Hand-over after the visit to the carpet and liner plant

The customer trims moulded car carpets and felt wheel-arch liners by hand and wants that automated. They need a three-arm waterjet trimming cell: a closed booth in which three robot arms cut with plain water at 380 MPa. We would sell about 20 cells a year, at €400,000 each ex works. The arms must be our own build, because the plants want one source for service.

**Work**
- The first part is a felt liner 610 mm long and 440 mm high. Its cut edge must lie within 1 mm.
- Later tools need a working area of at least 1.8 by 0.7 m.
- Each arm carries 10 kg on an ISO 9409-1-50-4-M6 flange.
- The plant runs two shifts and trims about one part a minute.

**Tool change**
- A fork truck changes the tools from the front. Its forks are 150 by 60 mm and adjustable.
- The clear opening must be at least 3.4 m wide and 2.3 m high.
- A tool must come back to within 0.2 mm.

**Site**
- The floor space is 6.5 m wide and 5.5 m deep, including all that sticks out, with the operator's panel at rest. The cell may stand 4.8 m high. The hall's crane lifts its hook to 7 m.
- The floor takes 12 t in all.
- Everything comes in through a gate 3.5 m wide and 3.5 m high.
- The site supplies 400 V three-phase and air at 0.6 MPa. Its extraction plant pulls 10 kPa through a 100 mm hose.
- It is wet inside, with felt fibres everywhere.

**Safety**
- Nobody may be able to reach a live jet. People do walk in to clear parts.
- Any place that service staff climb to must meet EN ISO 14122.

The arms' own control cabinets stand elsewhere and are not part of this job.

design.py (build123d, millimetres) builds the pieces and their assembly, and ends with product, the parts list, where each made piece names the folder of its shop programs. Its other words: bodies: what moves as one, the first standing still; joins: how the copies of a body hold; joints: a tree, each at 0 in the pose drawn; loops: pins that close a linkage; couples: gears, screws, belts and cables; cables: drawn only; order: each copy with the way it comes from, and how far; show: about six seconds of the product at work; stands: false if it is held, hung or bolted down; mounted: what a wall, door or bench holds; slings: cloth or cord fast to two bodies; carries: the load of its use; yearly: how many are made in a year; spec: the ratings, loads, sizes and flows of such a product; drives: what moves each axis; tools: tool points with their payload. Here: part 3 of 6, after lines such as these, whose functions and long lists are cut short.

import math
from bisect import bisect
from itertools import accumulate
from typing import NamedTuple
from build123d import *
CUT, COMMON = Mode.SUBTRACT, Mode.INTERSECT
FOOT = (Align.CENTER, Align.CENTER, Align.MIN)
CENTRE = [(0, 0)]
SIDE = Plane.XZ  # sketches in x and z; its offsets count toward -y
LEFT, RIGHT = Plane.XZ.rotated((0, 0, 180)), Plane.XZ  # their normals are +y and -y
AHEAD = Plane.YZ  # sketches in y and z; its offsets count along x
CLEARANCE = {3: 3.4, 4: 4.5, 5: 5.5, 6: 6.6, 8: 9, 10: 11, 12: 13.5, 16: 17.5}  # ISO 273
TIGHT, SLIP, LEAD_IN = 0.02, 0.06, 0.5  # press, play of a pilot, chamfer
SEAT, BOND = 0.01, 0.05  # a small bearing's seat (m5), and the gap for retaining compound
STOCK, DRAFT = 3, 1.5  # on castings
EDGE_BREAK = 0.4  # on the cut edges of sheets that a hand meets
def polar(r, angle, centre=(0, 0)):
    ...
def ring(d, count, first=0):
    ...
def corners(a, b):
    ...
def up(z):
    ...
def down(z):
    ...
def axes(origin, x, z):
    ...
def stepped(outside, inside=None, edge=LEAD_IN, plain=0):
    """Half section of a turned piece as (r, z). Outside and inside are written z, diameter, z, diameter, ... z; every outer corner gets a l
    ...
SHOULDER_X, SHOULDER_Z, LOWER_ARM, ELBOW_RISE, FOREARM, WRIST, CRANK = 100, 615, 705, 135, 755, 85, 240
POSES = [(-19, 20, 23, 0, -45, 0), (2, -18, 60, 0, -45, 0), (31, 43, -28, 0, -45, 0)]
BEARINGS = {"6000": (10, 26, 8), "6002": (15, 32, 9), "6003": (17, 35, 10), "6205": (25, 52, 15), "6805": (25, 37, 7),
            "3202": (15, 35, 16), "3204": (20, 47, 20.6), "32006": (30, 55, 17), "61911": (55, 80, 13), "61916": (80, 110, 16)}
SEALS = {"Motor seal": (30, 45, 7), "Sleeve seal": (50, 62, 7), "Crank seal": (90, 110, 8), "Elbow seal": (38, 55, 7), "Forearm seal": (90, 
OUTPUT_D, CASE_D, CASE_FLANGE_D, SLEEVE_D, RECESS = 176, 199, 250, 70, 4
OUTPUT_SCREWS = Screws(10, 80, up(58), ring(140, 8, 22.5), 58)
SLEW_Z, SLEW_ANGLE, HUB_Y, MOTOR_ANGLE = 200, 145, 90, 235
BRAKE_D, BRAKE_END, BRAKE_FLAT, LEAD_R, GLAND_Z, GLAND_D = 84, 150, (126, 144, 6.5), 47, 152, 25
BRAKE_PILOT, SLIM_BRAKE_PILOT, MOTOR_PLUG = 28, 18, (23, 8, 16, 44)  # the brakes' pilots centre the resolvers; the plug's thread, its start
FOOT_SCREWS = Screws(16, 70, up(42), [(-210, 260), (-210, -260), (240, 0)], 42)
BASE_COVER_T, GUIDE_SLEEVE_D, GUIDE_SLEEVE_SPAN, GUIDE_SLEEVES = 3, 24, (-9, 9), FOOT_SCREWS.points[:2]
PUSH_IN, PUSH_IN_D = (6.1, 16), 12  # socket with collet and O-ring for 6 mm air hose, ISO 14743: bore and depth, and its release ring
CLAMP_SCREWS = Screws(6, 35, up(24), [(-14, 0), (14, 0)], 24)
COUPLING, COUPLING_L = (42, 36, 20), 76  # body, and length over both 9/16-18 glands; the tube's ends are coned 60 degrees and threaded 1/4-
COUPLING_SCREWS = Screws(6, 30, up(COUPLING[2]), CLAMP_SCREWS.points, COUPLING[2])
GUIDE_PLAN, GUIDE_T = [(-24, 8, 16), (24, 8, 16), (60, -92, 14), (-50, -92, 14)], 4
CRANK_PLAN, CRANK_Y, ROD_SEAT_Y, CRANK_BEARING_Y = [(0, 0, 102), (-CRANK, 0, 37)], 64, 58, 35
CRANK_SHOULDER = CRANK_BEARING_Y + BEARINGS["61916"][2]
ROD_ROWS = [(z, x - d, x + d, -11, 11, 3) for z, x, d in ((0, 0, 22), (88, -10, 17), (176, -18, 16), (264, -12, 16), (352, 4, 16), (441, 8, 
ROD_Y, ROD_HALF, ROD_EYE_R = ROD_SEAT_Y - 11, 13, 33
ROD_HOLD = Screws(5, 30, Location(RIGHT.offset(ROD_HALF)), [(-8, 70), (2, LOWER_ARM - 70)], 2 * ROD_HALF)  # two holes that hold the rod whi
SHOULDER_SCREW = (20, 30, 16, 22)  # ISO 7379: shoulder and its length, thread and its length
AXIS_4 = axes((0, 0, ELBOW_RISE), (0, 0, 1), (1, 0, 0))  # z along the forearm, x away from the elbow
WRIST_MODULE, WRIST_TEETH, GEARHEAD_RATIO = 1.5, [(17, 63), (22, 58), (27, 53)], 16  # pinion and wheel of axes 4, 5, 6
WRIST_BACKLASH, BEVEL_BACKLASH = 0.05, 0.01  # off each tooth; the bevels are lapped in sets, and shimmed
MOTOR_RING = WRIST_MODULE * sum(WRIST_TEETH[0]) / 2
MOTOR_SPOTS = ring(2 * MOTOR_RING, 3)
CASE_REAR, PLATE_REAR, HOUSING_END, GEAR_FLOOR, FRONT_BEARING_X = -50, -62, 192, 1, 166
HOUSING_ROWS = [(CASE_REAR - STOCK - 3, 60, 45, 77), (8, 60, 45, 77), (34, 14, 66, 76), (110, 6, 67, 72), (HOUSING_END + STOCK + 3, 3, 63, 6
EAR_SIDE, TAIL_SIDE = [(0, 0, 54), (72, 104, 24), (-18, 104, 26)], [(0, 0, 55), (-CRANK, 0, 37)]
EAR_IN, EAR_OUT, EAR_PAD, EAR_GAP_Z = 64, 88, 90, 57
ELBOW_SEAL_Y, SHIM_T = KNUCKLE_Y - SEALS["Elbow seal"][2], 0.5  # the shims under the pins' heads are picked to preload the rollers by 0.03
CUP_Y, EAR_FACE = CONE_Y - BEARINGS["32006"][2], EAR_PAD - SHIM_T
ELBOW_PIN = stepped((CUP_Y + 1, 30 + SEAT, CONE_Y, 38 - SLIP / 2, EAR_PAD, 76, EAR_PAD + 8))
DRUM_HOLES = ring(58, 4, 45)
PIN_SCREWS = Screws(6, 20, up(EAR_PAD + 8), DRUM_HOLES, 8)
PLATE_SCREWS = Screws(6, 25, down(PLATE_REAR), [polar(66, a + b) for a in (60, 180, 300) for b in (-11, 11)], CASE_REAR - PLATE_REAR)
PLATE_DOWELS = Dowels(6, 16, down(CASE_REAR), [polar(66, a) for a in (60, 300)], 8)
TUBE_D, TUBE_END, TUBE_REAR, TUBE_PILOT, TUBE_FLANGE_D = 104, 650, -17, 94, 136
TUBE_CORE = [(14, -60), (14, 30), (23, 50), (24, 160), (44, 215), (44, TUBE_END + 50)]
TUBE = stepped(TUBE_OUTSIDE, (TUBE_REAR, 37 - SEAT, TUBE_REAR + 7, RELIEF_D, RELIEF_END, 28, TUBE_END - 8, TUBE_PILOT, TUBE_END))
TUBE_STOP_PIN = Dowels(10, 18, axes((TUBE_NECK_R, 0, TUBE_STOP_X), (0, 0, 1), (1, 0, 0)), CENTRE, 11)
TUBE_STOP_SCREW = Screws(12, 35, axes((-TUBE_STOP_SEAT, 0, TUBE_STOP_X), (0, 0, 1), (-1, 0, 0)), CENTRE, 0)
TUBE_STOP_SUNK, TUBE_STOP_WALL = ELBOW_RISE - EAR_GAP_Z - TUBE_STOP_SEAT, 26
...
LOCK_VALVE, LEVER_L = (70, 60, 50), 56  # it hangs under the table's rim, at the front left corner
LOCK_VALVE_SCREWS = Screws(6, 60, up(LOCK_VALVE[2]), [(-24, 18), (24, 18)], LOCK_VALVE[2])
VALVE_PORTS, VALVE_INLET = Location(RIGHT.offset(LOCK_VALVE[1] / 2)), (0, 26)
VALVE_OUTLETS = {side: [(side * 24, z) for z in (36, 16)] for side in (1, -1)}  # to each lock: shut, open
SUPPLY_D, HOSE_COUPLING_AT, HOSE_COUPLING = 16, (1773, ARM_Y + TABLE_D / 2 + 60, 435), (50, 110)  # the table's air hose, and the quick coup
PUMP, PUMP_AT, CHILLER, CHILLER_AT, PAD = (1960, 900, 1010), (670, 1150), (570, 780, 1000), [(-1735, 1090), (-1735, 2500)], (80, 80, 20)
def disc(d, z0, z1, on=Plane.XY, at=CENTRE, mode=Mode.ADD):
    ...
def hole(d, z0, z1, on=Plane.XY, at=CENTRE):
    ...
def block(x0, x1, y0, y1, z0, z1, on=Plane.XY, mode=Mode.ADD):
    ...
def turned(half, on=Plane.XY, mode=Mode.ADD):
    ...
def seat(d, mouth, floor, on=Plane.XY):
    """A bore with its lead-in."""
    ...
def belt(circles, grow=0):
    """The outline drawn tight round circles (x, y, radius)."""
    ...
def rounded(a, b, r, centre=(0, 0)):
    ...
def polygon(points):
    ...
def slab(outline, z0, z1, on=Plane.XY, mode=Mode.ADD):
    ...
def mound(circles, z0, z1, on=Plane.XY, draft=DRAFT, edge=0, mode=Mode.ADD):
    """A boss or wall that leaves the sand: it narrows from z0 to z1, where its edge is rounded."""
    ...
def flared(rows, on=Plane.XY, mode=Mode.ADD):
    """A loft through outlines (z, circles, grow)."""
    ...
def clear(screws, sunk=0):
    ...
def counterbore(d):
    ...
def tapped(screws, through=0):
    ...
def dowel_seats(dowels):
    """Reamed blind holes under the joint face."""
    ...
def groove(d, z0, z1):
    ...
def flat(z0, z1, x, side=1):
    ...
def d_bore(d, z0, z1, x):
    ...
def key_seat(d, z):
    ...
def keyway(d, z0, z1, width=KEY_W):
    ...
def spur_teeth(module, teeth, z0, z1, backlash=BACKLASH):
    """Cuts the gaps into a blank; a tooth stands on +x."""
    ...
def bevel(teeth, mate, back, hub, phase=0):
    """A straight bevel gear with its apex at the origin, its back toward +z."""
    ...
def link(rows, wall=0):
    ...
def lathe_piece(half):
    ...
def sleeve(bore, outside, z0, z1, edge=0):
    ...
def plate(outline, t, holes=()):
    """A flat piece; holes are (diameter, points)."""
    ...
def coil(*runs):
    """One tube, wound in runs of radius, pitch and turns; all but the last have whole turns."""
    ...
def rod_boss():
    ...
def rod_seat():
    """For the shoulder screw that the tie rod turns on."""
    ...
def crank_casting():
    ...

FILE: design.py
def make_crank():
    with BuildPart() as crank:
        add(crank_casting())
        block(-300, 120, -120, 120, HUB_Y + RECESS, 110, RIGHT, CUT)
        seat(OUTPUT_D, HUB_Y + RECESS, HUB_Y, RIGHT)
        tapped(OUTPUT_SCREWS.on(Location(RIGHT.offset(HUB_Y))), through=30)
        r, land = (BEARINGS["61916"][0] + TIGHT) / 2, SEALS["Crank seal"][0] / 2
        turned([(0, 30), (50, 30), (50, CRANK_Y), (land, CRANK_Y), (land, CRANK_SHOULDER + LEAD_IN), (land - LEAD_IN, CRANK_SHOULDER), (r, CRANK_SHOULDER), (r, CRANK_BEARING_Y + LEAD_IN), (r - LEAD_IN, CRANK_BEARING_Y), (0, CRANK_BEARING_Y)], RIGHT, CUT)
        rod_seat()
    return crank.part


def tie_rod_casting():
    with BuildPart() as rod:
        add(link(ROD_ROWS))
        for z in (0, LOWER_ARM):
            for reach, r in ((ROD_HALF, 20.5), (-ROD_HALF - STOCK, 18)):
                mound([(0, z, ROD_EYE_R)], 0, reach, SIDE, 3, edge=1.5)
                mound([(0, z, r)], reach, 0, SIDE, 3, mode=CUT)
    return rod.part


def make_tie_rod():
    with BuildPart() as rod:
        add(tie_rod_casting())
        for z in (0, LOWER_ARM):
            eye = up(z) * Location(LEFT)
            hole(2 * ROD_EYE_R + 2, ROD_HALF, ROD_HALF + 10, eye)
            seat(47 - TIGHT, ROD_HALF, ROD_Y - ROD_SEAT_Y, eye)
        clear(ROD_HOLD)
    return rod.part


def make_shoulder_screw():
    d, length, thread, run = SHOULDER_SCREW
    with BuildPart() as screw:
        turned(stepped((-length - run, thread, -length, d - 0.03, 0, 30, 14)))
        slab(polygon(ring(11.5, 6)), 6, 14, mode=CUT)
    return screw.part


def make_tube_clamp():
    with BuildPart() as clamp:
        slab(belt(rounded(42, 28, 4)), GUIDE_T, CLAMP_SCREWS.grip)
        clear(CLAMP_SCREWS)
        hole(HP_TUBE, -20, 20, SIDE, [(0, 14)])
    return clamp.part

def make_guide_plate():
    return plate(belt(GUIDE_PLAN), GUIDE_T, [(CLEARANCE[6], CLAMP_SCREWS.points)])


def make_clamp_plate():
    return plate(belt(rounded(46, 30, 4)), GUIDE_T, [(CLEARANCE[6], CLAMP_SCREWS.points)])


# ---------------------------------------------------------------- elbow housing and what it carries
def lobes(offset, r, belly=0):
    """Three lobes, one for each motor; belly: how far the side toward the elbow swells."""
    spots = [(*p, r) for p in ring(2 * offset, 3)]
    return spots[:2] + [(r - belly, 0, r)] + spots[2:] if belly else spots


def housing_row(x, offset, r, belly):
    return x, lobes(offset, r, max(belly, r + offset / 2 + 0.05 * offset)), 0


def lean_end(x, out, z0, z1):
    """Gives an end its draft, both ways from the parting at y = 0."""
    slab(polygon([(x - out * 0.2, 0), (x - out * 2.7, 110), (x + out * 5, 110), (x + out * 5, -110), (x - out * 2.7, -110)]), z0, z1, mode=CUT)


def elbow_casting():
    with BuildPart() as housing:
        flared([housing_row(*row) for row in HOUSING_ROWS], AXIS_4)
        lean_end(HOUSING_ROWS[0][0], -1, 0, 300)
        lean_end(HOUSING_ROWS[-1][0], 1, 0, 300)
        for side in (1, -1):
            add(ear(side))
    return housing.part


def ear(side):
    with BuildPart() as cheek:
        mound(EAR_SIDE, 0, side * EAR_OUT, SIDE, edge=8)
        block(-100, 150, -EAR_IN, EAR_IN, -100, EAR_GAP_Z, mode=CUT)
        mound([(0, 0, 42)], side * (EAR_OUT - 1), side * (EAR_PAD + STOCK), SIDE, 10)
        if side > 0:
            mound(TAIL_SIDE, EAR_IN, EAR_OUT + 0.5, RIGHT, 3, edge=7)
            mound([(-CRANK, 0, 24)], EAR_OUT - 1, EAR_PAD + 2, RIGHT, 10)
            rod_boss()
    return cheek.part


def elbow_room():
    with BuildPart() as room:
        slab(belt(lobes(MOTOR_RING, 26)), CASE_REAR - 10, GEAR_FLOOR, AXIS_4)
        turned([(0, CASE_REAR - 10), (53, CASE_REAR - 10), (53, GEAR_FLOOR), (36, GEAR_FLOOR), (36, 20), (60, 40), (58, 140), (50, 155), (50, HOUSING_END + 10), (0, HOUSING_END + 10)], AXIS_4)
    return room.part


def make_elbow_housing():
    with BuildPart() as housing:
        add(elbow_casting())
        add(elbow_room(), mode=CUT)
        block(-80, 110, -110, 110, CASE_REAR - 10, CASE_REAR, AXIS_4, CUT)
        hole(150, HOUSING_END, HOUSING_END + 10, AXIS_4)
        seat(80 - TIGHT, GEAR_FLOOR, 13, AXIS_4)
        seat(110 - TIGHT, HOUSING_END, FRONT_BEARING_X, AXIS_4)
        hole(NEEDLE[1] - TIGHT, GEAR_FLOOR, JOURNAL_END + 1, AXIS_4, MOTOR_SPOTS[:2])
        tapped(PLATE_SCREWS.on(AXIS_4))
        dowel_seats(PLATE_DOWELS.on(AXIS_4))
        hole(counterbore(TUBE_STOP_SCREW.d), 0, TUBE_STOP_SUNK, AXIS_4 * TUBE_STOP_SCREW.under)
        tapped(TUBE_STOP_SCREW.on(AXIS_4), through=TUBE_STOP_WALL)
        for side in (LEFT, RIGHT):
            hole(86, EAR_FACE, EAR_PAD + 5, side)
            seat(38, EAR_FACE, EAR_IN - 1, side)
            tapped(PIN_SCREWS.on(Location(side)))
        rod_seat()
    return housing.part


def make_elbow_pin():
    with BuildPart() as pin:
        turned(ELBOW_PIN)
        clear(PIN_SCREWS)
    return pin.part


def make_elbow_shim():
    return plate(belt([(0, 0, 38)]), SHIM_T, [(38.5, CENTRE), (CLEARANCE[PIN_SCREWS.d], PIN_SCREWS.points)])


def make_motor_plate():
    with BuildPart() as piece:
        slab(belt(housing_row(*HOUSING_ROWS[0])[1]), PLATE_REAR, CASE_REAR)
        clear(PLATE_SCREWS)
        hole(PLATE_DOWELS.d, PLATE_REAR, CASE_REAR, at=PLATE_DOWELS.points)
        seat(BEARINGS["6000"][1] - SEAT, CASE_REAR, ROLL_BEARING_X)
        hole(20, ROLL_BEARING_X - 1, ROLL_BEARING_X)
        for place in SLIM_AT:
            seat(40, 0, PLATE_REAR - CASE_REAR, place)
            clear(SLIM_FRONT_SCREWS.on(place), sunk=6)
    return piece.part


def make_end_shield():
    with BuildPart() as shield:
        slab(belt(lobes(MOTOR_RING, END_LOBE_R)), PLATE_REAR - END_SHIELD, PLATE_REAR - SLIM_END + 2)
        for place in SLIM_AT:
            seat(SLIM_D, SLIM_END - 2, SLIM_END, place)
            seat(26 - SEAT, SLIM_END, SLIM_END + 8, place)
            hole(SLIM_BRAKE_PILOT, SLIM_END, END_SHIELD, place)
            hole(5, SLIM_END, END_SHIELD, place, [(0, SLIM_LEAD_R)])  # for the stator's leads
            clear(SLIM_REAR_SCREWS.on(place))
            tapped(SLIM_BRAKE_SCREWS.on(place), through=13)
        tapped(END_SCREWS, through=15)
        tapped(END_EARTH, through=15)
        hole(WRIST_GLAND_D, 0, -20, POWER_GLAND)
        hole(GLAND_D, 0, -20, RESOLVER_GLAND)
    return shield.part


def end_cover_casting():
    with BuildPart() as cover:
        mound(lobes(MOTOR_RING, END_LOBE_R), END_RIM + STOCK, END_TOP, draft=2, edge=7)
    return cover.part


def end_cover_room():
    with BuildPart() as room:
        mound(lobes(MOTOR_RING, END_LOBE_R - END_WALL), END_RIM + STOCK, END_TOP + END_WALL, draft=2, edge=4)
        for x, y in END_SCREWS.points:
            mound([(x, y, 8.5), (x * 1.3, y * 1.3, 8.5)], END_TOP, END_RIM + STOCK + 1, mode=CUT)
    return room.part


def make_end_cover():
    with BuildPart() as cover:
        add(end_cover_casting())
        add(end_cover_room(), mode=CUT)
        hole(260, END_RIM, PLATE_REAR)
        clear(END_SCREWS, sunk=7)
    return cover.part


def wrist_wheel(k):
    with BuildPart() as wheel:
        turned(WRIST_WHEELS[k])
        heights = [z for _, z in WRIST_WHEELS[k]]
        spur_teeth(WRIST_MODULE, WRIST_TEETH[k][1], min(heights), max(heights), WRIST_BACKLASH)
        keyway(round(WHEEL_BORES[k]), min(heights), max(heights))
    return wheel.part


def wrist_pinion(k):
    with BuildPart() as pinion:
        turned(WRIST_PINIONS[k])
        spur_teeth(WRIST_MODULE, WRIST_TEETH[k][0], *PINION_SPANS[k], WRIST_BACKLASH)
        flat(*PINION_FLAT)
    return pinion.part


def make_axis_4_wheel():
    return wrist_wheel(0)


def make_axis_5_wheel():
    return wrist_wheel(1)


def make_axis_6_wheel():
    return wrist_wheel(2)


def make_axis_4_pinion():
    return wrist_pinion(0)


def make_axis_5_pinion():
    return wrist_pinion(1)


def make_axis_6_pinion():
    return wrist_pinion(2)


def forearm_room():
    return lathe_piece([(0, TUBE_CORE[0][1]), *TUBE_CORE, (0, TUBE_CORE[-1][1])])


def make_forearm_tube():
    with BuildPart() as tube:
        turned(TUBE)
        add(forearm_room(), mode=CUT)
        key_seat(50, KEY_X[0])
        seat(TUBE_STOP_PIN.d, 0, -TUBE_STOP_PIN.sunk, TUBE_STOP_PIN.face)
        tapped(FORK_SCREWS, through=17)
    return tube.part


def make_tilt_shaft():
    with BuildPart() as shaft:
        turned(TILT_SHAFT)
        key_seat(25, KEY_X[1])
        flat(*TILT_FLAT)
    return shaft.part


def make_roll_shaft():
    with BuildPart() as shaft:
        turned(ROLL_SHAFT)
        key_seat(12, KEY_X[2])
        flat(*ROLL_FLAT)
    return shaft.part


def make_needle_bearing():
    bore, outside, width = NEEDLE
    return sleeve(bore + 0.04, outside, 0, width, 0.3)


# ---------------------------------------------------------------- wrist and cutting head
def fork_casting():
    with BuildPart() as arms:
        for side in (1, -1):
            mound(FORK_SIDE, 0, side * (FORK_OUT + STOCK), SIDE, edge=5)
        block(-60, 50, -FORK_IN, FORK_IN, -50, 50, mode=CUT)
    with BuildPart() as fork:
        turned(FORK_ROOT, AHEAD)
        lean_end(FORK_ROOT[0][1], -1, -80, 80)
        add(arms.part)
    return fork.part


def make_wrist_fork():
    rear = TUBE_END - FOREARM
    with BuildPart() as fork:
        add(fork_casting())
        r = (TUBE_PILOT - SLIP) / 2
        turned([(0, rear - 20), (80, rear - 20), (80, rear), (r, rear), (r, rear - 5 + LEAD_IN), (r - LEAD_IN, rear - 5), (0, rear - 5)], AHEAD, CUT)
        hole(32, rear - 5, -50, AHEAD)
        hole(60, -58, -50, AHEAD)
        seat(37 - TIGHT, -58, FORK_BEARING_X - FOREARM, AHEAD)
        clear(FORK_SCREWS.on(Pos(-FOREARM, 0, -ELBOW_RISE) * AXIS_4), sunk=35)
        for side in (LEFT, RIGHT):
            slab(belt(FORK_SIDE if side is RIGHT else [(-x, z, r) for x, z, r in FORK_SIDE]), FORK_OUT, FORK_OUT + 15, side, CUT)
            seat(32 - TIGHT, FORK_OUT, FORK_SEAT, side)
            hole(26, FORK_IN - 1, FORK_SEAT, side)
    return fork.part


def make_tilt_housing():
    start, bridge, end, d = NOSE
    with BuildPart() as housing:
        slab(belt(TILT_SIDE), -TILT_OUT, TILT_OUT, SIDE)
        block(bridge, end + 5, -60, 60, -60, 60, mode=CUT)
        disc(d, bridge, end, AHEAD)
        block(-60, start, -TILT_IN, TILT_IN, -60, 60, mode=CUT)
        seat(35 + BOND, end, NOSE_SEAT, AHEAD)
        hole(28, start, NOSE_SEAT, AHEAD)
        tapped(RETAINER_SCREWS.on(Location(AHEAD)))
        for side, bore in zip((RIGHT, LEFT), TILT_BORES):
            hole(bore, TILT_IN, TILT_OUT, side)
        clear(TILT_SCREWS, sunk=5)
    return housing.part


def make_tilt_pin():
    with BuildPart() as pin:
        turned(TILT_PIN)
        for size in TILT_GROOVES:
            groove(*size)
    return pin.part


def make_bearing_retainer():
    """Its rim also keeps the boot's cuff on the nose."""
    return plate(belt([(0, 0, RETAINER_D / 2)]), RETAINER_T, [(29, CENTRE), (CLEARANCE[RETAINER_SCREWS.d], RETAINER_SCREWS.points)])


def make_bearing_cap():
    return lathe_piece(stepped((FORK_OUT - 4, 32, FORK_OUT), (FORK_OUT - 4, 28, FORK_OUT - 1.5, 0, FORK_OUT), 0.3))


def boot_skin(grow):
    """From the large cuff to the nose; the folds fan out evenly from the forearm's axis to the head's."""
    (rear_d, rear), (_, nose), tilt, (tapered, step), folds = *BOOT_CUFFS, POSES[0][4], BOOT_TAPER, 2 * PLEATS
    first, last = rear + 12, nose - 1
    rings = [(Pos(x, 0), rear_d / 2) for x in (rear - 1, rear + 9)]
    for k in range(folds + 1):
        x = first + (last - first) * k / folds
        centre = (Rot(0, tilt * (x > 0), 0) * Pos(x, 0)).position
        rings.append((Pos(centre) * Rot(0, tilt * k / folds, 0), BOOT_R + PLEAT * (k % 2) - step * max(0, k + tapered - folds)))
    return [place * Location(AHEAD) * belt([(0, 0, r)], grow) for place, r in rings]


def make_wrist_boot():
    """It shuts the wrist's gears in with their grease, from the forearm's flange to the nose; its pleats open as the wrist tilts."""
    (nose_d, nose), rim = BOOT_CUFFS[1], BOOT_R - math.prod(BOOT_TAPER) + BOOT_T
    with BuildPart() as boot:
        loft(boot_skin(BOOT_T), ruled=True)
        loft(boot_skin(0), ruled=True, mode=CUT)
        turned(stepped((nose - 1 - BOOT_T, 2 * rim + BOOT_T, nose - 1, nose_d + 2 * BOOT_T, NOSE[2]), (nose - 1 - BOOT_T, nose_d, NOSE[2]), 0), Rot(0, POSES[0][4], 0) * Location(AHEAD))
        add(Location(AHEAD) * make_boot_band(0))  # the large band lies in the cuff's hem
    return boot.part


def make_boot_band(k):
    d, z = BOOT_CUFFS[k]
    return sleeve(d + 2 * BOOT_T, d + 2 * (BOOT_T + BAND_T), z, z + BAND_W)


def make_tilt_bevel_pinion():
    with BuildPart() as gear:
        bevel(BEVEL_TEETH["tilt pinion"], BEVEL_TEETH["tilt wheel"], 56, 30)
        d_bore(25, 30, 56, TILT_FLAT[2])
    return gear.part


def make_tilt_bevel_wheel():
    with BuildPart() as gear:
        bevel(BEVEL_TEETH["tilt wheel"], BEVEL_TEETH["tilt pinion"], TILT_IN, 84, 0.5)
        hole(TILT_PIN_D + TIGHT, 10, TILT_IN)
        hole(4, 10, TILT_IN, at=TILT_SCREWS.points)
    return gear.part


def make_roll_bevel_pinion():
    with BuildPart() as gear:
        bevel(BEVEL_TEETH["roll pinion"], BEVEL_TEETH["idler"], 37.5, 20)
        d_bore(12, 20, 37.5, ROLL_FLAT[2])
    return gear.part


def make_idler_bevel():
    with BuildPart() as gear:
        bevel(BEVEL_TEETH["idler"], BEVEL_TEETH["roll pinion"], IDLER_BACK, IDLER_HUB_D)
        disc(IDLER_HUB_D, IDLER_BEVEL_Y - IDLER_LIP[1], IDLER_BACK)
        hole(IDLER_LIP[0], 0, IDLER_BEVEL_Y)
        seat(BEARINGS["3202"][1] - TIGHT, IDLER_BACK, IDLER_BEVEL_Y)
    return gear.part


def make_tool_flange():
    with BuildPart() as flange:
        turned(FLANGE)
        flat(*FLANGE_FLAT)
        groove(*FLANGE_GROOVE)
        tapped(TOOL_SCREWS, through=WRIST - FLANGE_BACK + 1)
        hole(6, FLANGE_BACK, WRIST, at=[TOOL_DOWEL])
    return flange.part


def make_head_adapter():
    with BuildPart() as adapter:
        turned(ADAPTER)
        hole(16, WRIST - 4, WRIST + 14)  # M16 x 1.5 for the valve
        clear(TOOL_SCREWS, sunk=8)
        hole(6.1, WRIST, WRIST + 14, at=[TOOL_DOWEL])
    return adapter.part


def make_water_valve():
    with BuildPart() as valve:
        turned(stepped((WRIST + 1, 16, WRIST + 14, VALVE_D, VALVE_END - 12, 26, VALVE_END)))
        turned([(0, WATER_INLET - 2), (NOZZLE_BORE / 2, WATER_INLET - 2), *NOZZLE_SEAT, (5, PORT_FLOOR), (5, VALVE_END), (0, VALVE_END)], mode=CUT)
        disc(12, 8, 24, AHEAD, [(0, WATER_INLET)])
        disc(10, 15, 27, AHEAD, [(0, AIR_INLET)])
        hole(1.8, 0, 24, AHEAD, [(0, WATER_INLET)])
        hole(PUSH_IN[0], 27 - PUSH_IN[1], 27, AHEAD, [(0, AIR_INLET)])
    return valve.part


def make_nozzle_tube():
    with BuildPart() as tube:
        turned(NOZZLE)
        for relief in NOZZLE_RELIEFS:
            groove(*relief)
        for side in (1, -1):
            flat(*NOZZLE_FLATS, side)
    return tube.part


def make_nozzle_nut():
    with BuildPart() as nut:
        slab(polygon(ring(16, 6)), NOZZLE_END - NOZZLE_THREAD, NOZZLE_END + 6)
        hole(10, NOZZLE_END - NOZZLE_THREAD, NOZZLE_END + 1)
        hole(ORIFICE_D + 0.1, NOZZLE_END, NOZZLE_END + ORIFICE_L)
        hole(3, NOZZLE_END, NOZZLE_END + 6)
    return nut.part


def make_orifice():
    return sleeve(0.17, ORIFICE_D, NOZZLE_END, NOZZLE_END + ORIFICE_L)


# ---------------------------------------------------------------- water coils
def coil_drum(half, length, clip):
    with BuildPart() as drum:
        turned(half)
        block(-DRUM_D / 2, DRUM_D / 2, DRUM_FLAT, DRUM_D / 2, 0, length - DRUM_FLOOR, mode=CUT)
        clear(DRUM_SCREWS)
        tapped(clip, through=12)
    return drum.part


def make_coil_drum():
    return coil_drum(DRUM, DRUM_L, DRUM_CLIP)


def make_shoulder_drum():
    return coil_drum(SHOULDER_DRUM, SHOULDER_DRUM_L, SHOULDER_CLIP)


def make_drum_coil():
    return coil(DRUM_COIL)


def make_shoulder_coil():
    return coil(SHOULDER_COIL)


def make_forearm_coil():
    return coil(CLOSE_COIL, OPEN_COIL)


def make_tube_coupling():
    w, length, h = COUPLING
    with BuildPart() as coupling:
        slab(belt(rounded(w, length, 2)), 0, h)
        slab(polygon(ring(18, 6)), -COUPLING_L / 2, COUPLING_L / 2, up(h / 2) * Location(SIDE))
        hole(HP_TUBE, -COUPLING_L / 2, COUPLING_L / 2, SIDE, [(0, h / 2)])  # the glands' collets grip the plain tube, and keep its bending off the thread
        clear(COUPLING_SCREWS)
    return coupling.part


def clamp_half(radius, z0, z1):
    """About the middle of the tube, which is coiled to this radius."""
    block(*CLIP_X, -CLIP_L / 2, CLIP_L / 2, z0, z1)
    with Locations(up(-radius) * Location(AHEAD)):
        Torus(radius, HP_TUBE / 2, mode=CUT)
    hole(CLEARANCE[DRUM_CLIP.d], z0, z1, at=CLIP_HOLES)


def tube_clip(radius):
    with BuildPart() as clip:
        clamp_half(radius, 0, CLIP_BACK)
        block(CLIP_X[1] - CLIP_HEEL, CLIP_X[1], -CLIP_L / 2, CLIP_L / 2, -CLIP_GAP, 0)
    return clip.part


def tube_saddle(radius, foot):
    with BuildPart() as saddle:
        clamp_half(radius, foot - radius, -CLIP_GAP)
    return saddle.part


def make_drum_clip():
    return tube_clip(DRUM_COIL[0])


def make_drum_saddle():
    return tube_saddle(DRUM_COIL[0], DRUM_FLAT)


def make_collar_clip():
    return tube_clip(FOREARM_COIL[0])


def make_collar_saddle():
    return tube_saddle(FOREARM_COIL[0], COLLAR_FLAT)


def make_drum_spacer():
    with BuildPart() as spacer:
        turned(SPACER)
        hole(CLEARANCE[6], 0, SPACER_L, at=DRUM_HOLES)
    return spacer.part


def make_drum_bracket():
    with BuildPart() as bracket:
        slab(belt(BRACKET_PLAN[:2]), 0, BRACKET_T)
        slab(belt(BRACKET_PLAN[1:]), 0, BRACKET_T)
        hole(CLEARANCE[6], 0, BRACKET_T, at=DRUM_HOLES)
        hole(BRACKET_HOLE_D, 0, BRACKET_T, at=[(-BRACKET_HOLE[0], BRACKET_HOLE[1])])
        tapped(COUPLING_SCREWS.on(BRACKET_COUPLING), through=BRACKET_T + 1)
    return bracket.part


def make_bracket_bush():
    return sleeve(7, BRACKET_HOLE_D + 0.3, 0, BRACKET_T)


def make_coil_collar():
    with BuildPart() as collar:
        turned(COLLAR)
        for angle in COLLAR_FLATS:  # for the coupling and the two saddles
            block(COLLAR_FLAT, COMB_IN, -COMB_IN, COMB_IN, -COLLAR_L, COLLAR_L, Rot(0, 0, angle), CUT)
        for screws in (*COMB_SCREWS, *COLLAR_CLIPS, COUPLING_SCREWS.on(COLLAR_COUPLING)):
            tapped(screws, through=20)
        hole(8, -COMB_IN, -45, AHEAD)  # for the set screw
    return collar.part


def make_coil_comb():
    """x runs along the forearm from the first turn, y outward."""
    (radius, pitch, turns), r = FOREARM_COIL, COMB_SLOT / 2
    with BuildPart() as comb:
        slab(belt(rounded(pitch * (turns - 1) + 36, COMB_OUT - COMB_IN, 5, (pitch * (turns - 1) / 2, (COMB_IN + COMB_OUT) / 2))), -COMB_T / 2, COMB_T / 2)
        for k in range(2, turns - 2):
            slab(belt([(pitch * k, COMB_IN - 10, r), (pitch * k, radius + COIL_SWELL, r)]), -COMB_T, COMB_T, mode=CUT)
        for x in (r, pitch * (turns - 1) - r):
            slab(belt(rounded(2 * pitch, 2 * (radius + COIL_SWELL + r), r, (x, 0))), -COMB_T, COMB_T, mode=CUT)
        block(pitch * (COLLAR_TEETH[-1] + 1), pitch * turns, 0, COMB_OVER_BOOT, -COMB_T, COMB_T, mode=CUT)
        hole(CLEARANCE[5], -COMB_OUT, -COMB_IN, SIDE, [(pitch * (k + 0.5), 0) for k in COLLAR_TEETH])
    return comb.part


def make_set_screw():
    with BuildPart() as screw:
        turned([(0, -16), (2.75, -16), (4, -14.75), (4, 0), (0, 0)])
        slab(polygon(ring(4.6, 6)), -4, 0, mode=CUT)
    return screw.part


# ---------------------------------------------------------------- booth
def box_tube(size, length, screws=(), through=0):
    """A box section along x, with its tapped holes."""
    with BuildPart() as tube:
        with BuildSketch(AHEAD):
            RectangleRounded(size[0], size[1], 2 * size[2])
            RectangleRounded(size[0] - 2 * size[2], size[1] - 2 * size[2], size[2], mode=CUT)
        extrude(amount=length)
        for pattern in screws:
            tapped(pattern, through or size[2] + 1)
    return tube.part


def dressed_tube(size, length):
    """A box section whose ends lie open to the hand, their edges broken inside and out."""
    with BuildPart() as tube:
        add(box_tube(size, length))
        chamfer(tube.edges().filter_by(AHEAD), EDGE_BREAK)
    return tube.part


def flat_bar(size, length, holes=()):
    return plate(polygon([(0, -size[0] / 2), (length, -size[0] / 2), (length, size[0] / 2), (0, size[0] / 2)]), size[1], holes)


def panel(a, b, t, holes=()):
    return plate(polygon(corners(a, b)), t, holes)


def dressed_panel(a, b, t, faces, holes=()):
    """A sheet whose edges are broken round the faces that lie open, given by their heights."""
    with BuildPart() as sheet:
        Box(a, b, t, align=FOOT)
        chamfer([edge for z in faces for edge in sheet.edges().filter_by_position(Axis.Z, z - 0.1, z + 0.1)], EDGE_BREAK)
        for d, points in holes:
            hole(d, 0, t, at=points)
    return sheet.part


def upright(x, y, z=0):
    return axes((x, y, z), (0, 0, 1), (0, 1, 0))


def fore_aft(x, y, z):
    return axes((x, y, z), (0, 1, 0), (0, 0, 1))


def facing(x, z, y=0):
    return axes((x, y, z), (1, 0, 0), (0, -1, 0))

def front_post_at(side):
    return upright(side * (SIDE_X - FRONT_POST[0] / 2), FRONT_POST[1] / 2)


def guide_at(side):
    return Pos(side * OPENING / 2, 0, GUIDE_L / 2) * Rot(0, 90 - 90 * side, 0) * up(-GUIDE_L / 2)


def barrier_at(side):
    return axes((side * FRONT_SPAN / 2, *BARRIER_AT), (0, -side, 0), (-side, 0, 0))


def post_back(x, z):
    return axes((x, FRONT_POST[1], z), (-1, 0, 0), (0, 1, 0))


def rear_post_at(side):
    """The left one stands upside down, so that one jig drills both."""
    return Pos(side * (SIDE_X - REAR_POST[0] / 2), DEPTH - REAR_POST[1] / 2, EAVES / 2) * Rot(0, 90 - 90 * side, 0) * upright(0, 0, -EAVES / 2)


def end_plate_at(side, span, y, z):
    return Pos(side * (span - SPLICE_T) / 2 - SPLICE_T / 2, y, z) * Location(AHEAD)


def wall_flange_at(side):
    return end_plate_at(side, REAR_SPAN, DEPTH - WALL_FLANGE[0] / 2, EAVES / 2)


def lintel_plate_at(side):
    return end_plate_at(side, FRONT_SPAN, LINTEL_PLATE[0] / 2, EAVES - LINTEL_PLATE[1] / 2)


def skid_end_at(side, end):
    return end_plate_at(side, 2 * WALL_X, ARM_Y + end * (TABLE_D - TABLE_TUBE[0]) / 2, SKID_END[1] / 2)


def splice(screws, plate_at, side):
    """The screws of an end plate, with their heads toward the booth's middle."""
    return screws.on(plate_at) if side < 0 else screws._replace(under=plate_at * down(0), points=[(x, -y) for x, y in screws.points])


def ladder_plate_at(side):
    return axes((LADDER_X + side * (LADDER_W + STILE[0]) / 2, DEPTH, EAVES - LADDER_PLATE[1] / 2), (-1, 0, 0), (0, 1, 0))


def side_beam_at(side, z):
    return fore_aft(side * (SIDE_X - BEAM[0] / 2), FRONT_POST[1], z)


def rear_beam_at(z):
    return Pos(-REAR_BEAM_L / 2, DEPTH - BEAM[0] / 2, z)


def stud_at(y):
    """On the pedestal's back."""
    return axes((ARM_Z - STUD_FOOT, y, -STUD[1] / 2), (-1, 0, 0), (0, 0, 1))


def tapped_tube(size, length, place, patterns):
    return box_tube(size, length, [screws.on(place.inverse()) for screws in patterns])


LINTEL_AT = Pos(-LINTEL_L / 2, HEAD_BEAM[0] / 2, HEAD_Z)
POST_HOLES = {-1: [post_back(*AIR_INLET_AT)], 1: [*[facing(*p) for p in POST_WAYS], *[post_back(*p) for p in POST_INLETS], axes((SIDE_X, SWING_AT[1], SWING_WAY_Z), (0, 1, 0), (1, 0, 0))]}
SMALL_POST_HOLES = {-1: [face(*p) for p in CLAMP_LINE_WAYS for face in (facing, post_back)], 1: [post_back(*INNER_STATION_AT), EDGE_WAY]}


def front_post(side, screws, small_ways=()):
    own = front_post_at(side).inverse()
    with BuildPart() as post:
        add(box_tube(FRONT_POST, EAVES, [s.on(own) for s in (GUIDE_SCREWS.on(guide_at(side)), BARRIER_SCREWS.on(barrier_at(side)), splice(LINTEL_SCREWS, lintel_plate_at(side), side), *screws)]))
        for d, places in ((WAY_D, POST_HOLES[side]), (SMALL_WAY_D, [*SMALL_POST_HOLES[side], *small_ways])):
            for place in places:
                hole(d, 0, -FRONT_POST[2], own * place)
    return post.part


def make_left_post():
    return front_post(-1, [SWITCH_SCREWS.on(facing(*p)) for p in SWITCH_AT], [facing(*p) for p in SWITCH_AT])


def make_right_post():
    return front_post(1, [CONTROL_SCREWS.on(facing(*CONTROL_AT)), STATION_SCREWS.on(facing(*STATION_AT)), INNER_SCREWS.on(post_back(*INNER_STATION_AT)), SWING_SCREWS, DRIVE_HOOD_SCREWS, POST_EARTH])


def make_cable_bush():
    return sleeve(WAY_D - 5, WAY_D, -BUSH_L, 0)


def make_small_bush():
    return sleeve(SMALL_WAY_D - 3.5, SMALL_WAY_D, -BUSH_L, 0)


def make_cord_grip():
    return sleeve(10, 41, -GRIP_L, 0)  # squeezed into a hole of 40


def make_deck_grommet():
    return lathe_piece(stepped((-DECK_T, DECK_HOLE_D, 0, DECK_HOLE_D + 20, 4), (-DECK_T, DECK_HOLE_D - 12, 4)))


def make_anchor_lug():
    return panel(*ANCHOR_LUG, [(22, CENTRE)])


def make_rear_post(screws=()):
    return tapped_tube(REAR_POST, EAVES, rear_post_at(1), [splice(WALL_FLANGE_SCREWS, wall_flange_at(1), 1), *screws])


def make_ladder_post():
    return make_rear_post([LADDER_SCREWS.on(ladder_plate_at(1))])


def end_plate(size, screws):
    return panel(*size, SPLICE_T, [(CLEARANCE[screws.d], screws.points)])


def make_wall_flange():
    return dressed_panel(*WALL_FLANGE, SPLICE_T, [0, SPLICE_T], [(CLEARANCE[WALL_FLANGE_SCREWS.d], WALL_FLANGE_SCREWS.points)])


def make_lintel_plate():
    return end_plate(LINTEL_PLATE, LINTEL_SCREWS)


def make_skid_end():
    return end_plate(SKID_END, SKID_SCREWS)


def make_ladder_plate():
    return end_plate(LADDER_PLATE, LADDER_SCREWS)


def make_beam_seat():
    return box_tube(BEAM_SEAT, SEAT_L)


def sill(side):
    return tapped_tube(BEAM, SIDE_SPAN, side_beam_at(side, BEAM_LEVELS[0]), [splice(SKID_SCREWS, skid_end_at(side, end), side) for end in (1, -1)])


def make_left_sill():
    return sill(-1)


def make_right_sill():
    return sill(1)


def make_side_beam():
    return box_tube(BEAM, SIDE_SPAN)


def make_rear_beam():
    return box_tube(BEAM, REAR_BEAM_L)


def make_wall_rib():
    return box_tube(WALL_RIB, (REAR_BEAM_L - STUD[0]) / 2 - STUD_Y)


def make_wall_stud():
    return tapped_tube(STUD, EAVES - HEAD_BEAM[1] - STUD_FOOT, stud_at(STUD_Y), [PEDESTAL_SCREWS._replace(points=PEDESTAL_SCREWS.points[:3])])


def make_side_head_beam():
    return tapped_tube(HEAD_BEAM, SIDE_SPAN, side_beam_at(1, HEAD_Z), [EAVES_SCREWS.on(DECKS[3])])


def make_rear_head_beam():
    return tapped_tube(HEAD_BEAM, REAR_BEAM_L, rear_beam_at(HEAD_Z), [DECK_SCREWS.on(place) for place in DECKS] + [LADDER_SCREWS.on(ladder_plate_at(-1))])


def make_door_lintel():
    return tapped_tube(HEAD_BEAM, LINTEL_L, LINTEL_AT, [DECK_SCREWS.on(place) for place in DECKS] + [HOOD_SCREWS.on(place) for place in HOODS])


def make_roof_beam():
    return box_tube(ROOF_BEAM, WALL_Y - HEAD_BEAM[0] - 4)


def make_purlin():
    return box_tube(PURLIN, BAY)


def make_lamp_purlin():
    return box_tube(PURLIN, BAY, [LAMP_SCREWS.on(Pos(BAY / 2, 0) * down(-PURLIN[1] / 2))])


def make_mullion():
    return box_tube(MULLION, BEAM_LEVELS[2] - BEAM_LEVELS[1] - BEAM[1])


def make_side_sheet():
    return dressed_panel(SIDE_SPAN + 2 * LAP, LOWER_SHEET[1] - LOWER_SHEET[0], SHEET_T, [SHEET_T])


def make_window_pane():
    return panel(SIDE_SPAN + 2 * LAP, PANE[1] - PANE[0], 6)


def make_rear_sheet():
    return dressed_panel((REAR_SPAN + 2 * LAP) / 4, REAR_SHEET[1] - REAR_SHEET[0], SHEET_T, [0])


def make_duct_sheet():
    return dressed_panel((REAR_SPAN + 2 * LAP) / 4, REAR_SHEET[1] - REAR_SHEET[0], SHEET_T, [0], [(SUCTION_D, [(0, DUCT_Z - sum(REAR_SHEET) / 2)])])


def deck_plate(screws, port_y=None):
    return dressed_panel(DECK_W, DEPTH, DECK_T, [0, DECK_T], [(CLEARANCE[DECK_SCREWS.d], screws)] + ([(DECK_HOLE_D, [(0, port_y - DEPTH / 2)])] if port_y else []))


def make_deck_plate():
    return deck_plate(DECK_SCREWS.points)


def make_side_port_plate():
    return deck_plate(DECK_SCREWS.points + EAVES_SCREWS.points, DECK_HOLES[0])


def make_rear_port_plate():
    return deck_plate(DECK_SCREWS.points, DECK_HOLES[1])


def make_hold_down_pad():
    return panel(*PAD, [(12, CENTRE)])


def make_pedestal_back():
    return plate(belt(rounded(*BACK_PLATE[:2], 10)), BACK_PLATE[2], [(BACK_HOLE, CENTRE), (CLEARANCE[PEDESTAL_SCREWS.d], PEDESTAL_SCREWS.points)])


def make_pedestal_face():
    with BuildPart() as face:
        add(panel(PEDESTAL_W, PEDESTAL_W, FACE_T, [(FOOT_SCREWS.d, FOOT_SCREWS.points), (BACK_HOLE, CENTRE)]))
        clear(FACE_HOLD)
        for spot in GUIDE_SLEEVES:
            seat(GUIDE_SLEEVE_D, FACE_T, FACE_T - SLEEVE_SUNK, Pos(*spot))
    return face.part


def make_pedestal_side():
    with BuildPart() as side:
        slab(polygon(corners(PEDESTAL_W, BOX_L)), 0, BOX_T)
        slab(belt(rounded(*HATCH, 8, (0, (HATCH[1] - BOX_L) / 2 + 20))), 0, BOX_T, mode=CUT)
    return side.part


def make_pedestal_web():
    return panel(PEDESTAL_W - 2 * BOX_T, BOX_L, BOX_T)


def make_gusset():
    return plate(polygon([(0, 0), (GUSSET[0], 0), (GUSSET[0], 15), (15, GUSSET[1]), (0, GUSSET[1])]), BOX_T)


def make_post_foot():
    return panel(*POST_FOOT)


def make_rail_post():
    return box_tube(RAIL_POST, RAIL_POST_L)


def make_corner_post():
    return tapped_tube(RAIL_POST, RAIL_POST_L, upright(0, 0), [CLEAT_SCREWS.on(place) for place in CLEATS])


def make_rail_cleat():
    return panel(*CLEAT, [(CLEARANCE[CLEAT_SCREWS.d], CLEAT_SCREWS.points)])


def make_gate_post():
    with BuildPart() as post:
        add(dressed_tube(RAIL_POST, RAIL_POST_L))
        clear(GATE_SCREWS.on(upright(GATE_OFF + RAIL_POST[0] / 2, 0, POST_FOOT[2]).inverse()))
    return post.part


def make_gate_hinge():
    low, high = GATE_HINGE
    with BuildPart() as hinge_:
        block(GATE_OFF - 10, GATE_OFF, -25, 25, low - 40, high + 40)
        turned(stepped((low - 40, 36, low, 16, high, 36, high + 40), edge=0))
        for z in (low - 40, high):
            block(0, GATE_OFF, -12, 12, z, z + 40)
        tapped(GATE_SCREWS, through=11)
    return hinge_.part


def make_gate_leaf():
    (low, high), r, post = GATE_HINGE, GATE_TUBE / 2, GATE_OFF + RAIL_POST[0] - RAIL_PITCH
    with BuildPart() as leaf:
        block(post + 10, -25, -r, r, 12, RAIL_H)
        for z0, z1 in ((110, 535), (535 + GATE_TUBE, RAIL_H - GATE_TUBE)):  # over the toe plate and the knee rail
            block(post + 10 + GATE_TUBE, -25 - GATE_TUBE, -r, r, z0, z1, mode=CUT)
        block(-30, -12, -6, 6, low + 20, high - 20)
        turned(stepped((low + 0.1, 36, high - 0.1), (low + 0.1, 16.1, high - 0.1), 0))
        block(post - 40, post + 40, -RAIL_POST[1] / 2 - 6, -RAIL_POST[1] / 2, 520, 580)  # striker
        block(post + 10, post + 40, -RAIL_POST[1] / 2, 0, 520, 580)
    return leaf.part


def make_front_handrail():
    return box_tube(RAIL_POST, WIDTH)


def make_side_handrail():
    return box_tube(RAIL_POST, DEPTH - 2 * RAIL_POST[0])


def make_rear_handrail():
    return dressed_tube(RAIL_POST, WIDTH - RAIL_PITCH)


def make_knee_rail():
    return box_tube(KNEE_RAIL, RAIL_PITCH - RAIL_POST[0])


def make_toe_board():
    return box_tube(TOE_BOARD, RAIL_PITCH - RAIL_POST[0])


def make_baluster():
    return box_tube(BALUSTER, KNEE_Z - KNEE_RAIL[1] / 2 - TOE_BOARD[1] - POST_FOOT[2])


def make_ladder_stile():
    return dressed_tube(STILE, DECK_Z + RAIL_H)


def make_ladder_stay():
    return box_tube(STILE, LADDER_OFF - SPLICE_T)


def make_ladder_step():
    return dressed_panel(LADDER_W + 2 * STILE[0], LADDER_OFF - SPLICE_T, DECK_T, [0, DECK_T])


def make_ladder_rung():
    return box_tube(RUNG, LADDER_W)


def make_cage_hoop():
    """About the middle between the stiles; y points away from the wall."""
    with BuildPart() as hoop:
        with BuildLine():
            lap = PolarLine(HOOP_START, HOOP_LAP, 90)
            bend = JernArc(lap @ 1, lap % 1, HOOP_BEND, -HOOP_SPLAY)
            leg = PolarLine(bend @ 1, HOOP_LEG, 90 - HOOP_SPLAY)
            mirror(about=AHEAD)
            JernArc(leg @ 1, leg % 1, HOOP_R, HOOP_ARC)
        with BuildSketch(Plane(lap @ 0, x_dir=(0, 0, 1), z_dir=lap % 0)):
            Rectangle(*HOOP)
        sweep()
    return hoop.part


def make_cage_bar():
    return flat_bar(CAGE_BAR, CAGE_H - 2 * CAGE_BAR_SHORT)


def make_lamp():
    with BuildPart() as lamp:
        disc(30, -LAMP_L / 2, LAMP_L / 2, AHEAD, [(0, 34)])
        for side in (1, -1):
            block(side * (LAMP_L / 2 - 45), side * LAMP_L / 2, -22, 22, 0, 58)
            block(side * LAMP_L / 2, side * (LAMP_L / 2 + 20), -12, 12, 0, 3)
        clear(LAMP_SCREWS)
    return lamp.part


# ---------------------------------------------------------------- table and fixture
def make_table_top_rail():
    return box_tube(TABLE_TUBE, TABLE_W)


def make_table_low_rail():
    return box_tube(TABLE_TUBE, TABLE_W - 2 * TABLE_LEG[0])


def make_table_cross_rail():
    return box_tube(TABLE_TUBE, TABLE_D - 2 * TABLE_TUBE[0])


def make_table_leg():
    length = TABLE_H - 2 * TABLE_TUBE[1]
    return box_tube(TABLE_LEG, length, [LOCK_SCREWS.on(axes((length / 2, side * TABLE_LEG[0] / 2, 0), (0, 0, 1), (0, side, 0))) for side in (1, -1)])


def make_table_post():
    return box_tube(TABLE_TUBE, TABLE_H - LOW_RAIL_Z - 1.5 * TABLE_TUBE[1])


def make_table_packer():
    return box_tube(PACKER, TABLE_W / 2 - TABLE_LEG[0] - SKID_X)


def make_skid():
    return box_tube(TABLE_TUBE, WALL_X - SPLICE_T - SKID_X)


def make_skid_plate():
    return dressed_panel(SKID_PLATE_W, TABLE_D - 40, 4, [0, 4])


def make_long_rim_bar():
    with BuildPart() as bar:
        add(flat_bar(RIM_BAR, RIM_W))
        tapped(LOCK_VALVE_SCREWS.on(Pos(LOCK_VALVE[0] / 2, 0) * down(0)))
    return bar.part


def make_short_rim_bar():
    length = RIM_D - 2 * RIM_BAR[0]
    return flat_bar(RIM_BAR, length, [(LOCATOR_SHANK[0], [(length / 2, 0)])])


def make_pallet_rear_tube():
    return box_tube(PALLET_TUBE, PALLET_W)


def make_pallet_outer_tube():
    return box_tube(PALLET_TUBE, PALLET_W / 2 - FORK_X - FORK_TUBE[0] / 2)


def make_pallet_middle_tube():
    return box_tube(PALLET_TUBE, 2 * FORK_X - FORK_TUBE[0])


def make_pallet_cross_tube():
    return box_tube(PALLET_TUBE, PALLET_SPAN)


def make_pallet_end_bar():
    return flat_bar(PALLET_TUBE, PALLET_SPAN, [(PALLET_BUSH[0], [(PALLET_SPAN / 2, 0)])])


def make_pallet_strut():
    return box_tube(PALLET_TUBE, STRUT_L)


def make_lifting_bar():
    return flat_bar(PALLET_TUBE, STRUT_L, [(16, [(EYEBOLT_X - STRUT_X, 0)])])


def make_fork_pocket():
    return dressed_tube(FORK_TUBE, POCKET_L)


def make_fork_cap():
    return panel(*FORK_CAP)


def make_round_locator():
    return lathe_piece(LOCATOR)


def make_round_bush():
    return lathe_piece(LOCATOR_BUSH)


def bush_slot():
    return [(side * BUSH_SLOT / 2, 0, LOCATOR_D / 2) for side in (1, -1)]


def make_slotted_bush():
    with BuildPart() as bush:
        turned(SLOTTED_BUSH)
        slab(belt(bush_slot()), 0, PALLET_BUSH[1], mode=CUT)
    return bush.part


def make_pallet_ramp():
    return plate(polygon(RAMP), RAMP_T)


def fixture_foot(x0, x1):
    size = (x1 - x0, FIXTURE[1] + 2 * FOOT_LEDGE)
    with BuildPart() as foot:
        add(dressed_panel(*size, FIXTURE_FLOOR, [0, FIXTURE_FLOOR]))
        slab(belt(rounded(*(v - 2 * FOOT_RIM for v in size), 10)), 0, FIXTURE_FLOOR, mode=CUT)
    return foot.part


def make_middle_fixture_foot():
    return fixture_foot(*FOOT_SPANS[0])


def make_outer_fixture_foot():
    return fixture_foot(*FOOT_SPANS[1])


def make_fixture_floor():
    with BuildPart() as floor:
        add(panel(*(v - 2 * FIXTURE_WALL for v in FIXTURE[:2]), FIXTURE_FLOOR, [(SUCTION_D - 6, [SUCTION_AT])]))
        with GridLocations(RIB_PITCH, 2 * RIB_Y, RIB_BAYS + 1, 2):
            Box(RIB_TAB + TAB_PLAY, RIB_T + TAB_PLAY, FIXTURE_FLOOR, align=FOOT, mode=CUT)
    return floor.part


def make_fixture_rib():
    """y rises from the floor's upper face."""
    half, height = FIXTURE[0] / 2 - FIXTURE_WALL - 1, NEST_Z - POCKET_TOP - FIXTURE_FLOOR
    with BuildPart() as rib:
        block(-half, half, 0, height, 0, RIB_T)
        for x in RIB_TABS:
            block(x - RIB_TAB / 2, x + RIB_TAB / 2, -FIXTURE_FLOOR, 0, 0, RIB_T)
        for d, y in ((RIB_WINDOW_D, height / 2), (RIB_DRAIN_D, 0)):
            hole(d, 0, RIB_T, at=[(x + RIB_PITCH / 2, y) for x in RIB_TABS[:-1]])
    return rib.part


def make_fixture_long_wall():
    w, _, h = FIXTURE
    with BuildPart() as wall:
        add(panel(w, h, FIXTURE_WALL))
        for x in (-FORK_X, FORK_X):
            block(x - FORK_TUBE[0] / 2 - 1, x + FORK_TUBE[0] / 2 + 1, -h, POCKET_TOP - NEST_Z + h / 2, 0, FIXTURE_WALL, mode=CUT)
    return wall.part


def make_fixture_end_wall():
    return panel(FIXTURE[1] - 2 * FIXTURE_WALL, FIXTURE[2], FIXTURE_WALL)


def make_nest_plate():
    return panel(*FIXTURE[:2], NEST_T, [(DRAIN_D, DRAINS), (DATUM_D, DATUMS), (NEST_PORT_D, NEST_PORTS)])


def nest_sector(inner, outer, height):
    """About the liner's centre, toward -y."""
    with BuildSketch(Plane.XZ.rotated((0, 0, 270 - NEST_ANGLE))) as outline:
        with Locations((inner, 0)):
            Rectangle(outer - inner, height, align=Align.MIN)
    revolve(outline.sketch, Axis.Z, 2 * NEST_ANGLE)


def make_nest_face():
    with BuildPart() as face:
        nest_sector(NEST_R - SHEET_T, NEST_R, NEST_H)
        for angle, z in NEST_HOLES:
            hole(NEST_HOLE_D, NEST_R - 2 * SHEET_T, NEST_R + 1, Rot(0, 0, angle) * Location(RIGHT), [(0, z)])
    return face.part


def make_nest_back():
    with BuildPart() as back:
        nest_sector(NEST_BACK_R, NEST_BACK_R + SHEET_T, NEST_H)
    return back.part


def make_nest_cheek():
    return panel(NEST_R - NEST_BACK_R, NEST_H + SHEET_T, SHEET_T)


def make_nest_top():
    with BuildPart() as top:
        nest_sector(NEST_BACK_R, NEST_R, SHEET_T)
    return top.part


def make_nest_seal():
    with BuildPart() as seal:
        slab(belt(rounded(FIXTURE[0] + 10, FIXTURE[1] + 10, 15)), 0, SEAL_H)
        slab(belt(rounded(FIXTURE[0] - 70, FIXTURE[1] - 70, 15)), 0, SEAL_H, mode=CUT)
    return seal.part


def make_suction_stub():
    return sleeve(SUCTION_D - 6, SUCTION_D, 0, SUCTION_L)


def make_side_bracket():
    return box_tube(SIDE_BRACKET, BRACKET_H)


def make_front_bracket():
    with BuildPart() as bracket:
        add(box_tube(FRONT_BRACKET, BRACKET_H))
        hole(AIR_COUPLING_D, 0, -FRONT_BRACKET[0] / 2, SIDE, [(z - BRACKET_TOP + BRACKET_H, 0) for z in AIR_COUPLING_Z])
    return bracket.part


def make_air_coupling():
    with BuildPart() as coupling:
        turned(stepped((-12, AIR_COUPLING_D, 0, 20, 12, 26, AIR_COUPLING_L - 8, 14, AIR_COUPLING_L), (-12, 6.3, AIR_COUPLING_L)))
        slab(polygon(ring(28, 6)) - belt([(0, 0, 8)]), 0, 7)
    return coupling.part


def make_side_bracket_cap():
    return panel(*SIDE_BRACKET[:2], CAP_T, [(6, [(x + CLAMP_INSET, y) for x, y in SWING_CLAMP_SCREWS.points])])


def make_front_bracket_cap():
    return panel(*FRONT_BRACKET[:2], CAP_T, [(6, SWING_CLAMP_SCREWS.points)])


def make_swing_clamp():
    with BuildPart() as clamp:
        slab(belt(rounded(92, 54, 6)), 0, 8)
        slab(belt(rounded(52, 52, 8)), 8, 52)
        disc(16, 52, 82)
        slab(belt([(0, 0, 13), (0, CLAMP_REACH, 8)]), 66, 78)
        disc(12, CLAMP_PORT[1], -20, LEFT, [(0, CLAMP_PORT[2])])
        clear(SWING_CLAMP_SCREWS)
    return clamp.part


def make_eyebolt():
    with BuildPart() as bolt:
        turned(stepped((-27, 16, 0, 35, 10)))
        with Locations(Location(SIDE) * Pos(0, 34)):
            Torus(24.5, 7)
    return bolt.part


def push_in(place, wider=0):
    """A socket for an air hose, on a face."""
    disc(PUSH_IN_D + wider, 0, PORT_H, place)
    hole(PUSH_IN[0] + wider, PORT_H - PUSH_IN[1], PORT_H, place)

def make_lock_valve():
    w, d, h = LOCK_VALVE
    with BuildPart() as valve:
        slab(belt(rounded(w, d, 4)), 0, h)
        turned(stepped((0, 30, 10, 10, LEVER_L - 26, 24, LEVER_L), edge=3), axes((-w / 2, 0, h - 18), (0, 1, 0), (-1, 0, 0)))
        push_in(VALVE_PORTS * Pos(*VALVE_INLET), SUPPLY_D - 6)
        for spot in VALVE_OUTLETS[1] + VALVE_OUTLETS[-1]:
            push_in(VALVE_PORTS * Pos(*spot))
        clear(LOCK_VALVE_SCREWS)
    return valve.part


def make_lock_cylinder():
    y, z = LOCK_PIVOT
    with BuildPart() as cylinder:
        slab(belt(rounded(80, 214, 6)), 0, 8)
        for end in LOCK_ENDS:
            block(-38, 38, end - 16, end + 16, 8, LOCK_H)
            push_in(Pos(0, end, LOCK_H))
        disc(66, *LOCK_ENDS, LEFT, [(0, 66)])
        block(-18, 18, 78, y + 16, 36, z + 22)  # the toggle's head
        block(-10.1, 10.1, y - 30, y + 16, z - 30, z + 22, mode=CUT)
        disc(20, -18, 18, LOCK_AXIS)
        clear(LOCK_SCREWS)
    return cylinder.part


def make_lock_arm():
    (y, z), pallet = LOCK_PIVOT, PALLET_TOP - TABLE_H / 2
    with BuildPart() as arm:
        disc(36, -10, 10, LOCK_AXIS)
        block(-10, 10, y, pallet + 25, z - 14, z + 14)
        block(-10, 10, pallet, pallet + 25, 15, z)
        hole(20.1, -10, 10, LOCK_AXIS)
    return arm.part


def make_wheel_arch_liner():
    with BuildPart() as liner:
        with BuildSketch(SIDE.offset(-200)):
            with BuildLine():
                Spline(*LINER)
                Line(LINER[-1], LINER[0])
            make_face()
        extrude(amount=400)
        with BuildPart(mode=COMMON):
            disc(2 * LINER_R, 0, 500, at=[LINER_CENTRE])
            hole(2 * NEST_R, LINER_T, 500, at=[LINER_CENTRE])
            block(-400, 400, 110, 2 * LINER_R, 0, 500, mode=CUT)
            notch = 2 * (polar(NEST_R, NEST_ANGLE)[1] + SHEET_T + 1)  # in its foot; it centres the liner on the nest
            slab(belt([(*LINER_CENTRE, NEST_R)]) & polygon(corners(notch, LINER_R)), 0, LINER_T, mode=CUT)
    return liner.part


# ---------------------------------------------------------------- door
def folded(middle, length):
    """A sheet bent along x; middle is its middle line in y and z. The cut edges of its outer face are broken."""
    covered, across = polygon([*middle, (10, middle[-1][1]), (10, middle[0][1])]), lambda edge: tuple(edge @ 0.5)[1:]
    with BuildPart() as sheet:
        with BuildSketch(AHEAD):
            with BuildLine():
                FilletPolyline(*middle, radius=HOOD_BEND + HOOD_T / 2)
                offset(amount=HOOD_T / 2, side=Side.BOTH, kind=Kind.INTERSECTION)
            make_face()
        extrude(amount=length)
        block(0, length, -10, 10, middle[0][1], middle[0][1] + 10, mode=CUT)
        block(0, length, middle[-1][0], middle[-1][0] + 3, middle[-1][1] - 5, middle[-1][1] + 5, mode=CUT)
        lips = [edge for edge in sheet.edges().filter_by(Axis.X) if min(math.dist(across(edge), middle[k]) for k in (0, -1)) < HOOD_T]
        chamfer([edge for edge in [*sheet.edges().filter_by(AHEAD), *lips] if not covered.is_inside(across(edge), 0.1)], EDGE_BREAK)
    return sheet.part


def make_door_hood():
    with BuildPart() as hood:
        add(folded(HOOD, HOOD_L))
        clear(HOOD_SCREWS)
    return hood.part


def make_drive_hood():
    with BuildPart() as hood:
        add(Pos(HOOD_X - BRACKET_PLATE_T, 0) * folded(DRIVE_HOOD, DRIVE_BOX_W + BRACKET_PLATE_T))
        clear(DRIVE_HOOD_SCREWS)
        hole(SMALL_WAY_D, DRIVE_HOOD[-1][1] - HOOD_T, DRIVE_HOOD[-1][1] + HOOD_T, at=[HOOD_WAY])
    return hood.part


def hood_inside(middle, gap):
    """The outline of an end plate inside a hood, in y and z."""
    with BuildSketch() as outline:
        Polygon((20, middle[1][1]), *middle[2:-1], (20, middle[-1][1]), align=None)
        offset(amount=-HOOD_T / 2 - gap, kind=Kind.INTERSECTION)
        fillet(outline.vertices().filter_by_position(Axis.X, -400, -100), HOOD_BEND)
        split(bisect_by=Plane.YZ, keep=Keep.BOTTOM)
    return outline.face()


def roll_bracket(middle):
    with BuildPart() as bracket:
        slab(hood_inside(middle, 1), 0, BRACKET_PLATE_T)
        block(-4, 1, middle[1][1] - 12, middle[1][1], 0, BRACKET_PLATE_T, mode=CUT)
        hole(CLEARANCE[10], 0, BRACKET_PLATE_T, at=[(ROLL_AT[0] + x, ROLL_AT[1] + y) for x, y in UNIT_HOLES])
        if middle is DRIVE_HOOD:
            slab(belt([(*ROLL_AT, 18), (-400, ROLL_AT[1], 18)]), 0, BRACKET_PLATE_T, mode=CUT)
    return bracket.part


def make_idle_bracket():
    return roll_bracket(HOOD)


def make_drive_bracket():
    return roll_bracket(DRIVE_HOOD)


def make_drive_hood_end():
    with BuildPart() as end:
        slab(hood_inside(DRIVE_HOOD, 0), 0, SHEET_T)
        block(-6, 1, 0, DECK_Z, 0, SHEET_T, mode=CUT)
    return end.part
